Subject: Valve core for our tyre valves

Hello,

We make valves for car, van and truck tyres and need a short valve core, the screw-in check valve that holds the air. We would take 20 million a year. We are aiming for 3 euro cents each.

It must fit stems and tools that are already in use:
- The stem has a 5V1 thread (0.210 in, 36 per inch). Below it is a sealing cone of 16 to 18 degrees included, 4.3 mm across at 10.0 to 10.4 mm below the mouth. Below that is a throat of 3.82 to 3.94 mm.
- The key grips a flat 1.68 to 1.88 mm thick and 1.5 to 2.0 mm high. Fitters tighten to 0.34 to 0.57 N m.
- Air chucks need a pin end 1.63 to 1.93 mm across, sitting between flush and 0.9 mm below the mouth. They push it in by 1.5 to 2.5 mm.
- Nothing may reach deeper than 26 mm below the mouth, open or shut.

The core must hold air from a nearly flat tyre up to 12 bar, from -40 to 100 °C, in road salt and water. It has to seal in the stem without the seal being scuffed as it is screwed home, and come out whole with the same key.

With 2.5 bar in the tyre, a fingernail should open it fully with no more than 7 N. Some pumps don't press the pin, so 7 bar above the tyre's pressure must open it by itself. With the pin 1.5 mm in, we want at least 1.4 mm² of clear air passage through the core.

People also lean on the pin with a thumb. About 100 N must not damage it.

Please send us a design and say what still needs testing.

Regards,
Purchasing, tyre valves

---

**What the stem and the user fix**

Heights are in mm from the valve seat, with the tyre below.

1. **Loads.** I design for 14 bar, which leaves a margin over 12. At the highest torque, with friction of 0.2, the thread's thrust is 570 N·mm / (2.36 × 0.28 + 1.6 × 0.2) ≈ 580 N. The pin sees 100 N from a thumb.

**Sealing in the cone without scuffing**

2. **The head turns on the barrel.** A one-piece body is cheaper. But the gasket first touches the cone 1.0 mm before the core is home, and at 0.706 pitch that is 1.4 turns of rubbing. So a threaded head swivels on a barrel that carries the gasket, and pushes it straight in.

3. **The thrust path.** The head's shoulder bears on the barrel's end from 2.8 to 3.6 across: 580 / 4.02 mm² = 144 MPa. The weakest wall is the neck, 3.35 outside and 2.6 inside: 580 / 3.505 mm² = 165 MPa. Half-hard C260 yields at about 350 MPa, so the barrel carries both if forming leaves it that hard. The cone's squeeze on the bead has still to be worked out.

4. **Getting it out.** The head's skirt is rolled in to 3.45 under the barrel's 3.7 flange, a catch of 0.125 a side. End play is 0.10 to 0.14, so the head stays free.

5. **A metal stop sets the height.** PTFE gives under load, so it can't set the pin's height. A 4.42 bead above the gasket meets the cone 9.57 to 10.02 below the mouth. The pin's top is 9.40 above that edge, so it sits 0.17 to 0.62 down.

6. **The gasket** is PTFE, for the temperature range and low friction. It is 4.5 across and passes the stem's thread crests (5.334 - 1.083 × 0.706 = 4.57). Its lower part has an 18 degree cone.

**Where the spring goes**

7. **Inside the barrel, behind the gasket.** Three other places lose:
   - Between bridge and pin head there is only 2.9, and the spring is 7.7 long when fitted. The head could drop only 0.9 before it met the bead.
   - Under the plunger, the spring needs a cage hung past the cup. The 3.82 throat leaves 0.135 a side there, less than the cup's own 0.15 strip. It also costs another piece.
   - Wholly below the gasket, the barrel reaches 8.5 down instead of 4.0. The open core then ends 27.4 below the mouth, over the 26 limit.

8. **The spring** is 304 stainless, wire 0.3, 2.4 outside, 11 working coils, 10.8 free.
   - Rate: 70,000 × 0.3⁴ / (8 × 2.1³ × 11) = 0.70 N/mm. That gives 2.2 N shut and 4.2 N at full stroke. Wire of 0.35 would need 8.3 N.
   - Stress at full stroke is 826 MPa, or about 1,000 with the curvature factor of 1.21. Spring-hard wire has about 2,000 MPa, and the static limit is 0.56 of that, 1,120 MPa, against the 826.

**Shutting and opening**

9. **Seat and washer.** The barrel's end is a rim from 1.85 to 2.7 across, rounded 0.15 on both edges so that it doesn't cut the rubber. It presses into a silicone washer, chosen because it stays soft at -40 °C. Tyre pressure adds to the closing force: 1.4 MPa × 4.07 mm² = 5.7 N at 14 bar.

10. **A closed cup holds the washer.** Riveting the pin through a plate would open a leak path along the pin. Instead the pin's tail is crimped into a blind well.

11. **The pin** has a 1.1 shank. A 1.6 collar keeps the washer in the cup and pushes it off the seat. Two wings, 2.45 across, take the spring.

12. **The stop.** After 2.9 the pin's head lands on the bridge. The spring is then 4.8 long and solid at 14 × 0.3 = 4.2, so the bridge takes the rest of the thumb's load and the spring never sees more than 4.2 N. The pin's head is flat underneath out to 1.6, and bears on the bridge from 1.4 to 1.6 across: 100 / (π/4 × (1.6² - 1.4²)) = 212 MPa. On the edge of the hole alone, 1.3 to 1.4 across, it would be about 470 MPa, and the brass would yield. CW617N yields at about 220 to 350 MPa, so the bar's temper must be settled. I have yet to calculate the bridge's bending, with only 0.25 of metal each side of the hole.

13. **The air's way** through the core is narrowest inside the spring's bottom coil: π/4 × (1.8² - 1.1²) = 1.59 mm². The throat has 1.74. The cup is 3.55 across, because the stem may stay at 3.82 around it: π/4 × (3.82² - 3.55²) = 1.56 mm². A 3.6 cup would leave only 1.28.

**Making 20 million at 3 cents**

- **Barrel**, C260 brass: cold formed, with seat and thrust face coined, throat pierced and grooves rolled over an arbor. Turning it from 4.5 bar would make about 70% of the metal into chips, some 16 tonnes a year. Forming asks for a simple stepped bore.
- **Swivel head**, CW617N brass: turned and threaded from bar, then one cut for each flat. The skirt is 4.42, under the 4.45 thread root, so the tool can run out.
- **Gasket**: parted from extruded PTFE tube, because PTFE can't be injection moulded. The 3.1 bore stretches over the 3.7 barrel, shrinks onto the 3.4 land and is sized in a die.
- **Pin**, C260: cold headed from wire, with the waist rolled. Wings and head are formed at assembly.
- **Seat washer**: compression moulded, parting at an edge clear of the sealing band.
- **Plunger cup**, C260: drawn from 0.15 strip, with radii at its bends.
- **Spring**: coiled with closed ends and stress relieved.
- The brass pieces are nickel plated against salt.

PTFE tube, strip, wire and bar are bought in.

**Assembly, which the pin's collar dictates**

The collar can't pass the bridge's 1.3 hole, so the pin's other end goes through first.

1. Stretch the gasket onto the barrel and size it.
2. Drop the spring into the barrel.
3. Aside, put the head over the pin's plain end. Pinch the wings and upset the pin's head in the open, then blow the pair clean.
4. Feed the tail through spring and throat, seat the head on the flange and roll the skirt in.
5. Hold the pin down, fit washer and cup, and crimp.
6. Test swivel, stroke and leakage.

**Check against the brief**

| Target | Verdict |
|---|---|
| 5V1 thread | Met: 5.1 major, 0.706 pitch |
| Throat 3.82 | Met: barrel 3.7, cup 3.55 |
| Key flat | Met: 1.8 thick, 1.95 high |
| Pin end 1.63 to 1.93 | Met: 1.75 |
| Pin 0 to 0.9 below mouth | Not met yet: 0.17 to 0.62 if the bead lands, but the gasket is too big for its room |
| Chuck travel 2.5 | Met: 2.9 |
| Depth 26 | Met: 22.9 open, in the deepest stem |
| Torque 0.57 N m | 165 MPa at the neck, against about 350; squeeze on the bead and bridge under the key not calculated yet; to be tested |
| No scuffing, comes out whole | Swivel and rolled skirt provide for both; to be tested |
| 7 N at 2.5 bar | Met: 4.2 N spring, 6.7 N even with full pressure on the whole cup |
| Opens at 7 bar | 5.3 bar on the seat's mean diameter, 5.9 on the inner edge of its flat; to be tested |
| Passage 1.4 mm² | Met in the core: 1.59, or about 1.48 with the spring 0.1 off centre. Met past the cup even if the stem stays at 3.82: 1.56 |
| Holds up to 12 bar | To be tested |
| -40 to 100 °C, salt | Materials chosen for it; to be tested |
| 100 N thumb | 212 MPa under the pin's head; not shown for the bridge's bending; to be tested |
| 3 cents | Not costed, which is due before release; formed barrel, headed pin and drawn cup serve it |

Weak spots, all still open:
- At low pressure the seat sinks only an estimated 0.06 into the 0.85 washer, or 7%. I would like 10%, which comes at about 4 bar. A stiffer spring would use up the finger force, so if it leaks the washer must be softer.
- The gasket holds about 11 mm³, and the landed bead leaves room for about 8. The rest must flow down past the barrel, or the core stays high. The gasket must come down to less than 8 mm³; its shape has to be worked out, and its sealing tested with less PTFE to squeeze.
- With friction of 0.15 the thrust rises to about 745 N and the neck to 213 MPa, so the formed neck's hardness must be checked.
- Pin head, wings, skirt and crimp are formed after plating, which may crack the nickel; it must then be a more ductile one. The skirt itself may crack too; CW606N would bear rolling better, and must replace CW617N if the skirt cracks.
- The collar stands over the radius of the well's mouth, so the washer is poorly backed there. That radius must shrink.
- Silicone lets more air diffuse through than nitrile does. If the loss proves too high, a cold-resistant nitrile must replace it.

I have still to work out the smaller gasket and draw it into the model below. I won't release it without that.

design.py (build123d, millimetres) builds the pieces and their assembly, and ends with product, the parts list, where each made piece names the folder of its shop programs. Its other words: bodies: what moves as one, the first standing still; joins: how the copies of a body hold; joints: a tree, each at 0 in the pose drawn; stops: copies that meet at the end of a range; springs: their two ends; order: each copy with the way it comes from, and how far; show: about six seconds of the product at work; stands: false if it is held, hung or bolted down; mounted: what a wall, door or bench holds; set: formed after fitting; part_of: the larger machine; yearly: how many are made in a year; spec: the ratings, loads, sizes and flows of such a product.

FILE: design.py
"""Short tyre valve core with an inside spring. Each piece is built about its own z axis, with the tyre's end toward -z."""

from math import radians, tan

from build123d import *


MARK_W, MARK_DEPTH = 0.1, 0.03  # the rings that the forming tools leave on skirt and pin

# Barrel, from its seat
SEAT_D, NOSE_L = 2.7, 0.3
SEAT_R = 0.15  # the seat is coined round on both edges, so that it doesn't cut the rubber
CONE_D, CONE_AT, CONE_TOP = 2.95, 0.45, 1.6
BARREL_D = 3.7  # passes the 3.82 throat of the standard core chamber
NICK_AT, NICK_W, NICK_D = 3.65, 0.3, 3.45
LAND_AT, LAND_L = 4.0, 1.8
LAND_D = 3.4  # the gasket's seat
BEAD_D = 4.42
BEAD_H, BEAD_R = 0.5, 0.15
NECK_D, NECK_L = 3.35, 0.9
BORE_D, STEP_AT, THROAT_D = 2.6, 0.8, 1.85  # spring room and air passage
BORE_LEAD = 0.1  # leads the spring and the pin's wings into the bore
FLANGE_AT, FLANGE_CONE, FLANGE_EDGE = 8.0, 0.15, 0.05  # the head swivels on this flange, and its end takes the thread's thrust
BARREL_L = 8.6
BEAD_AT = LAND_AT + LAND_L
NECK_AT = BEAD_AT + BEAD_H

# Gasket
GASKET_D, GASKET_CONE_L, GASKET_R = 4.5, 1.05, 0.2  # passes the crests of the stem's 5V1 thread
GASKET_CONE = 18  # wedges into the 16 to 18 degree cone of the standard core chamber

# Swivel head, from the edge of its skirt
HEAD_AT, HEAD_H = NECK_AT + NECK_L, 4.0
THREAD_D, ROOT_D, PITCH, THREAD_ANGLE, ROOT_W = 5.1, 4.45, 25.4 / 36, 60, 0.2  # 5V1 thread, 0.210 in x 36, pitch diameter 4.72
THREAD_AT, THREAD_LEAD, FIRST_ROOT, TURNS = 1.2, 0.25, 0.65, 6
BRIDGE_W, BRIDGE_H, TOP_D = 1.8, 1.95, 4.25  # fits the slot of the standard core key
BRIDGE_R, BRIDGE_EDGE = 0.2, 0.1  # the blend at its root, and its tumbled edges
LIP_D, LIP_R, LIP_MARK_AT = 3.85, 0.2, 0.3
CHAMBER_D, ROOF_T, DRILL_POINT, GUIDE_D, GUIDE_EDGE = 3.1, 1.15, 118, 1.3, 0.05
THRUST_D, THRUST_H, THRUST_RAMP = 2.8, 0.25, 0.35  # the shoulder under the chamber bears on the whole of the barrel's end
SWIVEL_PLAY = 0.1  # across and along the axis
SKIRT_D, SKIRT_AT, SKIRT_LEAD = 4.42, 0.1, 0.1  # the skirt before it is rolled in: under the thread's root, a little shorter, with a lead-in for the flange
RECESS_D, RECESS_H = BARREL_D + SWIVEL_PLAY, BARREL_L - HEAD_AT
GUIDE_MOUTH = GUIDE_D + 2 * GUIDE_EDGE

# Seat washer, 55 Shore A
WASHER_T, WASHER_HOLE = 0.85, 0.9  # stretched over the pin, so that no air passes along it
SEAT_BITE, COLLAR_BITE = 0.1, 0.1  # how far seat and collar sink into the rubber; the seat from 0.06 under the spring alone to 0.15 at 14 bar
WASHER_AT = SEAT_BITE - WASHER_T

# Plunger cup, from its tip
CUP_D = 3.55  # passes the same throat as the barrel, and leaves the air 1.56 mm2 there
CUP_H, CUP_R, WALL, RIM_R = 1.0, 0.35, 0.15, 0.1
WELL_D, WELL_L, WELL_R, TIP_R = 1.45, 3.25, 0.25, 0.5
DENTS, DENT_TURN = 4, 20
CRIMP_FLATS, CRIMP_CORNERS = 1.2, 1.6
CRIMP_AT, CRIMP_L, CRIMP_CATCH, CRIMP_RAMP = 1.4, 0.5, 0.3, 0.65  # the steep end of the dents holds the pin against the spring
SHELF_AT = WELL_L + WALL
CUP_AT = WASHER_AT - SHELF_AT

# Pin, from the cup's tip
WELL_PLAY = 0.05  # before the crimp
PIN_D, PIN_TOP = WELL_D - 2 * WALL - WELL_PLAY, 19.35
KNOB_D, KNOB_H, KNOB_FLARE, KNOB_FLAT_D = 1.75, 1.1, 0.15, 1.2  # meets the air chuck: 1.63 to 1.93 across in the standard
KNOB_SEAT_D = 1.6  # flat underneath out to here, so that a thumb's load lands on the bridge's top and not on the edge of its hole
DISH_D, DISH_DEPTH = 1.0, 0.03
RINGS, RING_AT, RING_PITCH = 6, 16.85, 0.22
WING_AT, WING_SPAN, WING_T, WING_H = 12.65, 2.45, 0.4, 0.3
PILOT_W, PILOT_H = 1.7, 0.25  # centres the spring's top coil under the wings
PINCH_RAMP = 0.3  # the slope at each end of the pinch
SWELL_D, SWELL_H = 1.2, 0.3
COLLAR_D, COLLAR_H, COLLAR_CONE = 1.6, 0.3, 0.4  # passes spring and throat; keeps the washer in the cup and pulls it off the seat
TAIL_LEAD = 0.3  # the tail bottoms in the well, which sets the collar's bite
WAIST_D = CRIMP_FLATS - 2 * WALL  # the crimp bites into this waist
COLLAR_AT = SHELF_AT + WASHER_T - COLLAR_BITE
STROKE = CUP_AT + PIN_TOP - KNOB_H - HEAD_AT - HEAD_H

# Spring
SPRING_D, SPRING_WIRE, SPRING_COILS, SPRING_FREE = 2.4, 0.3, 11, 10.8  # 2.2 N shut (air lifts it at 5.3 bar) and 4.2 N at full stroke
SPRING_L = CUP_AT + WING_AT - STEP_AT

SUNK = (PIN_D - WAIST_D) / (CRIMP_CORNERS - CRIMP_FLATS)  # the share of each dent's slope that lies in the pin
WAIST = [(PIN_D, CRIMP_AT - SUNK * CRIMP_CATCH), (WAIST_D, CRIMP_AT), (WAIST_D, CRIMP_AT + CRIMP_L), (PIN_D, CRIMP_AT + CRIMP_L + SUNK * CRIMP_RAMP)]
PIN_FOOT = [(0, WALL), (PIN_D - 2 * TAIL_LEAD, WALL), (PIN_D, WALL + TAIL_LEAD)]
COLLAR = [(PIN_D, COLLAR_AT), (COLLAR_D - 2 * COLLAR_BITE, COLLAR_AT), (COLLAR_D, COLLAR_AT + COLLAR_BITE),
          (COLLAR_D, COLLAR_AT + COLLAR_H), (PIN_D, COLLAR_AT + COLLAR_H + COLLAR_CONE)]


def half(*points):
    """(diameter, z) points as the corners of a half section."""
    return [(d / 2, z) for d, z in points]


def corners(sketch, *points):
    """The sketch's vertices at these (diameter, z) points."""
    return [sketch.vertices().sort_by_distance(point)[0] for point in half(*points)]


def make_barrel():
    with BuildPart() as barrel:
        with BuildSketch(Plane.XZ) as section:
            Polygon(half(
                (THROAT_D, 0), (SEAT_D, 0), (SEAT_D, NOSE_L), (CONE_D, CONE_AT), (BARREL_D, CONE_TOP),
                (BARREL_D, NICK_AT - NICK_W / 2), (NICK_D, NICK_AT), (BARREL_D, NICK_AT + NICK_W / 2),
                (BARREL_D, LAND_AT), (LAND_D, LAND_AT), (LAND_D, BEAD_AT), (BEAD_D, BEAD_AT), (BEAD_D, NECK_AT), (NECK_D, NECK_AT),
                (NECK_D, FLANGE_AT), (BARREL_D, FLANGE_AT + FLANGE_CONE), (BARREL_D, BARREL_L - FLANGE_EDGE), (BARREL_D - 2 * FLANGE_EDGE, BARREL_L),
                (BORE_D + 2 * BORE_LEAD, BARREL_L), (BORE_D, BARREL_L - BORE_LEAD), (BORE_D, STEP_AT), (THROAT_D, STEP_AT)), align=None)
            fillet(corners(section, (THROAT_D, 0), (SEAT_D, 0)), SEAT_R)
            fillet(corners(section, (BEAD_D, NECK_AT), (NECK_D, NECK_AT)), BEAD_R)
        revolve(axis=Axis.Z)
    return barrel.part


def make_gasket():
    small_d = GASKET_D - 2 * GASKET_CONE_L * tan(radians(GASKET_CONE / 2))
    with BuildPart() as gasket:
        with BuildSketch(Plane.XZ) as section:
            Polygon(half((LAND_D, 0), (small_d, 0), (GASKET_D, GASKET_CONE_L), (BEAD_D, LAND_L), (LAND_D, LAND_L)), align=None)
            fillet(corners(section, (small_d, 0), (GASKET_D, GASKET_CONE_L)), GASKET_R)
        revolve(axis=Axis.Z)
    return gasket.part


def thread_turn():
    """One turn of the thread's groove."""
    mouth_d = THREAD_D + ROOT_W / 2
    mouth_w = ROOT_W + (mouth_d - ROOT_D) * tan(radians(THREAD_ANGLE / 2))
    with BuildPart() as groove:
        with BuildLine():
            Helix(PITCH, PITCH, ROOT_D / 2)
        with BuildSketch(Plane.XZ):
            Polygon(half((ROOT_D, -ROOT_W / 2), (mouth_d, -mouth_w / 2), (mouth_d, mouth_w / 2), (ROOT_D, ROOT_W / 2)), align=None)
        sweep(is_frenet=True)
    return groove.part


def make_swivel_head(rolled=True):
    """With rolled=False the skirt is still straight, and slips over the barrel's flange."""
    roof, floor = HEAD_H - ROOF_T, HEAD_H - BRIDGE_H
    apex = roof + (CHAMBER_D - GUIDE_D) / 2 / tan(radians(DRILL_POINT / 2))
    catch, lip_bore = FLANGE_AT - HEAD_AT - SWIVEL_PLAY, NECK_D + SWIVEL_PLAY
    lip = [(RECESS_D, catch + FLANGE_CONE), (lip_bore, catch), (lip_bore, 0), (LIP_D, 0)]
    skirt = [(RECESS_D, SKIRT_AT + SKIRT_LEAD), (RECESS_D + 2 * SKIRT_LEAD, SKIRT_AT), (SKIRT_D, SKIRT_AT)]
    groove = thread_turn()
    with BuildPart() as head:
        with BuildSketch(Plane.XZ) as section:
            Polygon(half(
                *(lip if rolled else skirt), (SKIRT_D, THREAD_AT), (THREAD_D, THREAD_AT + THREAD_LEAD), (THREAD_D, HEAD_H - THREAD_LEAD), (TOP_D, HEAD_H),
                (GUIDE_MOUTH, HEAD_H), (GUIDE_D, HEAD_H - GUIDE_EDGE), (GUIDE_D, apex), (CHAMBER_D, roof), (CHAMBER_D, RECESS_H + THRUST_H + THRUST_RAMP),
                (THRUST_D, RECESS_H + THRUST_H), (THRUST_D, RECESS_H), (RECESS_D, RECESS_H)), align=None)
            if rolled:
                fillet(corners(section, (LIP_D, 0)), LIP_R)
                with Locations(half((LIP_D + (SKIRT_D - LIP_D) * LIP_MARK_AT / THREAD_AT, LIP_MARK_AT))):
                    Polygon((MARK_DEPTH, -MARK_W), (MARK_DEPTH, MARK_W), (-MARK_DEPTH, 0), align=None, mode=Mode.SUBTRACT)
        revolve(axis=Axis.Z)
        for turn in range(TURNS):
            add(Pos(Z=FIRST_ROOT + turn * PITCH) * groove, mode=Mode.SUBTRACT)
        # The flats leave the bridge, and open the air windows where they cut the chamber.
        with BuildSketch(Plane.YZ) as flats:
            Polygon(half((BRIDGE_W, floor), (2 * THREAD_D, floor), (2 * THREAD_D, HEAD_H + BRIDGE_EDGE),
                         (BRIDGE_W - 4 * BRIDGE_EDGE, HEAD_H + BRIDGE_EDGE), (BRIDGE_W, HEAD_H - BRIDGE_EDGE)), align=None)
            fillet(corners(flats, (BRIDGE_W, floor)), BRIDGE_R)
            mirror(about=Plane.YZ)
        extrude(amount=THREAD_D, both=True, mode=Mode.SUBTRACT)
    return head.part


def make_seat_washer():
    with BuildPart() as washer:
        with BuildSketch():
            Circle(CUP_D / 2 - WALL)
        extrude(amount=WASHER_T)
        fillet(washer.edges().sort_by(Axis.Z)[0], CUP_R - WALL)
        Hole(WASHER_HOLE / 2)
    return washer.part


def cup_form(inset, crimped):
    """The solid within the cup's outside (inset 0) or its inside (inset of one wall)."""
    well_d, cup_d, ridge_d, flats = (d - 2 * inset for d in (WELL_D, CUP_D, CRIMP_CORNERS, CRIMP_FLATS))
    start, end, rim = CRIMP_AT - CRIMP_CATCH, CRIMP_AT + CRIMP_L + CRIMP_RAMP, WELL_L + CUP_H
    tip, root, heel = (well_d, inset), (well_d, WELL_L + inset), (cup_d, WELL_L + inset)
    bulge = [(well_d, start), (ridge_d, CRIMP_AT), (ridge_d, CRIMP_AT + CRIMP_L), (well_d, end)] if crimped else []
    with BuildPart() as form:
        with BuildSketch(Plane.XZ) as section:
            Polygon(half((0, inset), tip, *bulge, root, heel, (cup_d, rim), (0, rim)), align=None)
            for corner, radius in ((tip, TIP_R - inset), (root, WELL_R + inset), (heel, CUP_R - inset)):
                fillet(corners(section, corner), radius)
        revolve(axis=Axis.Z)
        for dent in range(DENTS if crimped else 0):
            with BuildSketch(Plane.XZ.rotated((0, 0, DENT_TURN + dent * 360 / DENTS))):
                Polygon(half((ridge_d, start), (ridge_d, end), (flats, CRIMP_AT + CRIMP_L), (flats, CRIMP_AT)), align=None)
            extrude(amount=WELL_D, both=True, mode=Mode.SUBTRACT)
    return form.part


def make_plunger_cup(crimped=True):
    """With crimped=False the well is still round, and slips over the pin's tail."""
    with BuildPart() as cup:
        add(cup_form(0, crimped))
        add(cup_form(WALL, crimped), mode=Mode.SUBTRACT)
        fillet(cup.faces().sort_by(Axis.Z)[-1].outer_wire().edges(), RIM_R)
    return cup.part


def make_pin():
    knob, pilot, tip = PIN_TOP - KNOB_H, WING_AT - PILOT_H, WING_AT + WING_H
    foot, swell = pilot - PINCH_RAMP, tip + PINCH_RAMP
    with BuildPart() as pin:
        with BuildSketch(Plane.XZ):
            with BuildLine():
                Polyline(half(
                    (KNOB_FLAT_D, PIN_TOP), (DISH_D + 2 * DISH_DEPTH, PIN_TOP), (DISH_D, PIN_TOP - DISH_DEPTH), (0, PIN_TOP - DISH_DEPTH),
                    *PIN_FOOT, *WAIST, *COLLAR, (PIN_D, tip), (SWELL_D, swell), (SWELL_D, swell + SWELL_H), (PIN_D, swell + SWELL_H),
                    (PIN_D, knob - KNOB_FLARE), (GUIDE_D, knob), (KNOB_SEAT_D, knob)))
                ThreePointArc(half((KNOB_SEAT_D, knob), (KNOB_D, knob + KNOB_H / 3), (KNOB_FLAT_D, PIN_TOP)))
            make_face()
            # Rings from the jaws that grip the shank while the knob is upset.
            with Locations([(PIN_D / 2, RING_AT + ring * RING_PITCH) for ring in range(RINGS)]):
                Polygon((0, -MARK_W / 2), (0, MARK_W / 2), (-MARK_DEPTH, 0), align=None, mode=Mode.SUBTRACT)
        revolve(axis=Axis.Z)
        # The pinch flattens the shank from both sides.
        with BuildSketch(Plane.YZ):
            Polygon(half((SWELL_D, foot), (SWELL_D, swell), (WING_T, tip), (WING_T, pilot)), align=None)
            mirror(about=Plane.YZ)
        extrude(amount=PIN_D, both=True, mode=Mode.SUBTRACT)
        # Its metal spreads into two wings, which carry the spring, and the pilot under them.
        with BuildSketch(Plane.XZ):
            Polygon(half((0, foot - PINCH_RAMP), (PILOT_W, pilot), (PILOT_W, WING_AT), (WING_SPAN, WING_AT), (WING_SPAN, tip), (PIN_D, swell), (0, swell)), align=None)
            mirror(about=Plane.YZ)
        extrude(amount=WING_T / 2, both=True)
    return pin.part


def make_spring():
    with BuildPart() as spring:
        with BuildSketch():
            Circle(SPRING_D / 2)
            Circle(SPRING_D / 2 - SPRING_WIRE, mode=Mode.SUBTRACT)
        extrude(amount=SPRING_L)
    return spring.part


def on_axis(x, y=0):
    """A point on the core's axis, x from the seat, or y beside it. The core lies along x, with the bridge upright."""
    return [x, y, THREAD_D / 2]


def station(x):
    return Location(on_axis(x), (0, 90, 0))


if __name__ == "__main__":
    assembly = Compound(children=[
        station(0) * make_barrel(),  # Barrel-1
        station(LAND_AT) * make_gasket(),  # Gasket-1
        station(HEAD_AT) * make_swivel_head(),  # Swivel head-1
        station(STEP_AT) * make_spring(),  # Spring-1
        station(CUP_AT) * make_pin(),  # Pin-1
        station(WASHER_AT) * make_seat_washer(),  # Seat washer-1
        station(CUP_AT) * make_plunger_cup(),  # Plunger cup-1
    ])

TOP, BOTTOM = [1, 0, 0], [-1, 0, 0]
product = {
    "name": "Tyre valve core",
    "yearly": 20_000_000,
    "pieces": {
        "Barrel": {"folder": "barrel", "material": "brass C260", "finish": "nickel"},
        "Gasket": {"folder": "gasket", "material": "PTFE", "finish": "#e8383c plastic", "set": True},
        "Swivel head": {"folder": "swivel_head", "material": "brass CW617N", "finish": "nickel", "set": True},
        "Spring": {"folder": "spring", "material": "stainless steel 304", "finish": "stainless steel"},  # drawn to spring temper
        "Pin": {"folder": "pin", "material": "brass C260", "finish": "nickel", "set": True},
        "Seat washer": {"folder": "seat_washer", "material": "silicone", "finish": "#a5583f rubber"},
        "Plunger cup": {"folder": "plunger_cup", "material": "brass C260", "finish": "nickel", "set": True},
    },
    "bodies": {"barrel": ["Barrel-1", "Gasket-1"], "head": ["Swivel head-1"], "plunger": ["Pin-1", "Seat washer-1", "Plunger cup-1"]},
    "joins": [
        ["Plunger cup-1", "Pin-1", "crimp"],
        ["Gasket-1", "Barrel-1", "crimp"],  # an undersize ring, stretched on and sized all round in a die; it grips its land by shrinking
    ],
    "joints": [
        {"name": "swivel", "type": "hinge", "on": "barrel", "moves": "head", "at": on_axis(BARREL_L), "axis": TOP},
        {"name": "valve", "type": "turn-slide", "on": "barrel", "moves": "plunger", "at": on_axis(HEAD_AT + HEAD_H), "axis": BOTTOM, "range": {"slide": [0, STROKE]}},
    ],
    "stops": [
        {"joint": "valve.slide", "at": 0, "between": ["Seat washer-1", "Barrel-1"]},
        {"joint": "valve.slide", "at": STROKE, "between": ["Pin-1", "Swivel head-1"]},
    ],
    "springs": [{"copy": "Spring-1", "from": ["barrel", on_axis(STEP_AT)], "to": ["plunger", on_axis(STEP_AT + SPRING_L)]}],
    "order": [
        {"put": ["Barrel-1"]},
        {"put": ["Gasket-1"], "from": BOTTOM, "travel": 8},
        {"put": ["Spring-1"], "from": TOP, "travel": 10},
        {"group": "headed pin", "steps": [
            {"put": ["Pin-1"]},
            {"put": ["Swivel head-1"], "from": TOP, "travel": 12},  # wings and knob are formed here, in the open, and the pair is blown clean
        ]},
        {"put": ["@headed pin"], "from": TOP, "travel": 20},  # the wings press the spring down, and the skirt is rolled in
        {"put": ["Seat washer-1"], "from": BOTTOM, "travel": 6},  # the knob is held down on the bridge until the cup is crimped
        {"put": ["Plunger cup-1"], "from": BOTTOM, "travel": 6},
    ],
    "show": [
        {"move": {"swivel": 360}, "seconds": 2},
        {"move": {"valve.slide": STROKE}, "seconds": 1.2},
        {"move": {"valve.slide": 0}, "seconds": 0.6},
        {"move": {"valve.slide": STROKE}, "seconds": 1.2},
        {"move": {"valve.slide": 0}, "seconds": 0.6},
    ],
    "stands": False,
    "mounted": ["Gasket-1"],  # the stem holds the gasket in its cone and the head by its thread
    "part_of": "tyre valve",
    "spec": {
        "size": [PIN_TOP, THREAD_D, THREAD_D],
        "grams": 0.8,
        "loads": [
            {"in": "Barrel-1", "bar": 14},
            {"joint": "valve.slide", "newtons": 30},  # an air chuck
            {"on": "Pin-1", "newtons": 100, "way": BOTTOM, "at": on_axis(CUP_AT + PIN_TOP)},  # a thumb that drives the knob onto the bridge
            {"on": "Swivel head-1", "newtons": 580, "way": BOTTOM, "at": on_axis(BARREL_L)},  # the thread's thrust at the highest fitting torque, 0.57 N m
        ],
        # The way is given as far as the throat: beyond the seat it lies in the stem, which is not part of the core
        "flows": [{"of": "air", "bar": 14, "in": on_axis(BARREL_L, y=-THROAT_D / 2), "out": on_axis(STEP_AT, y=-(PIN_D + THROAT_D) / 4),
                   "open": {"valve.slide": STROKE}, "bore": 1.4}],
    },
}
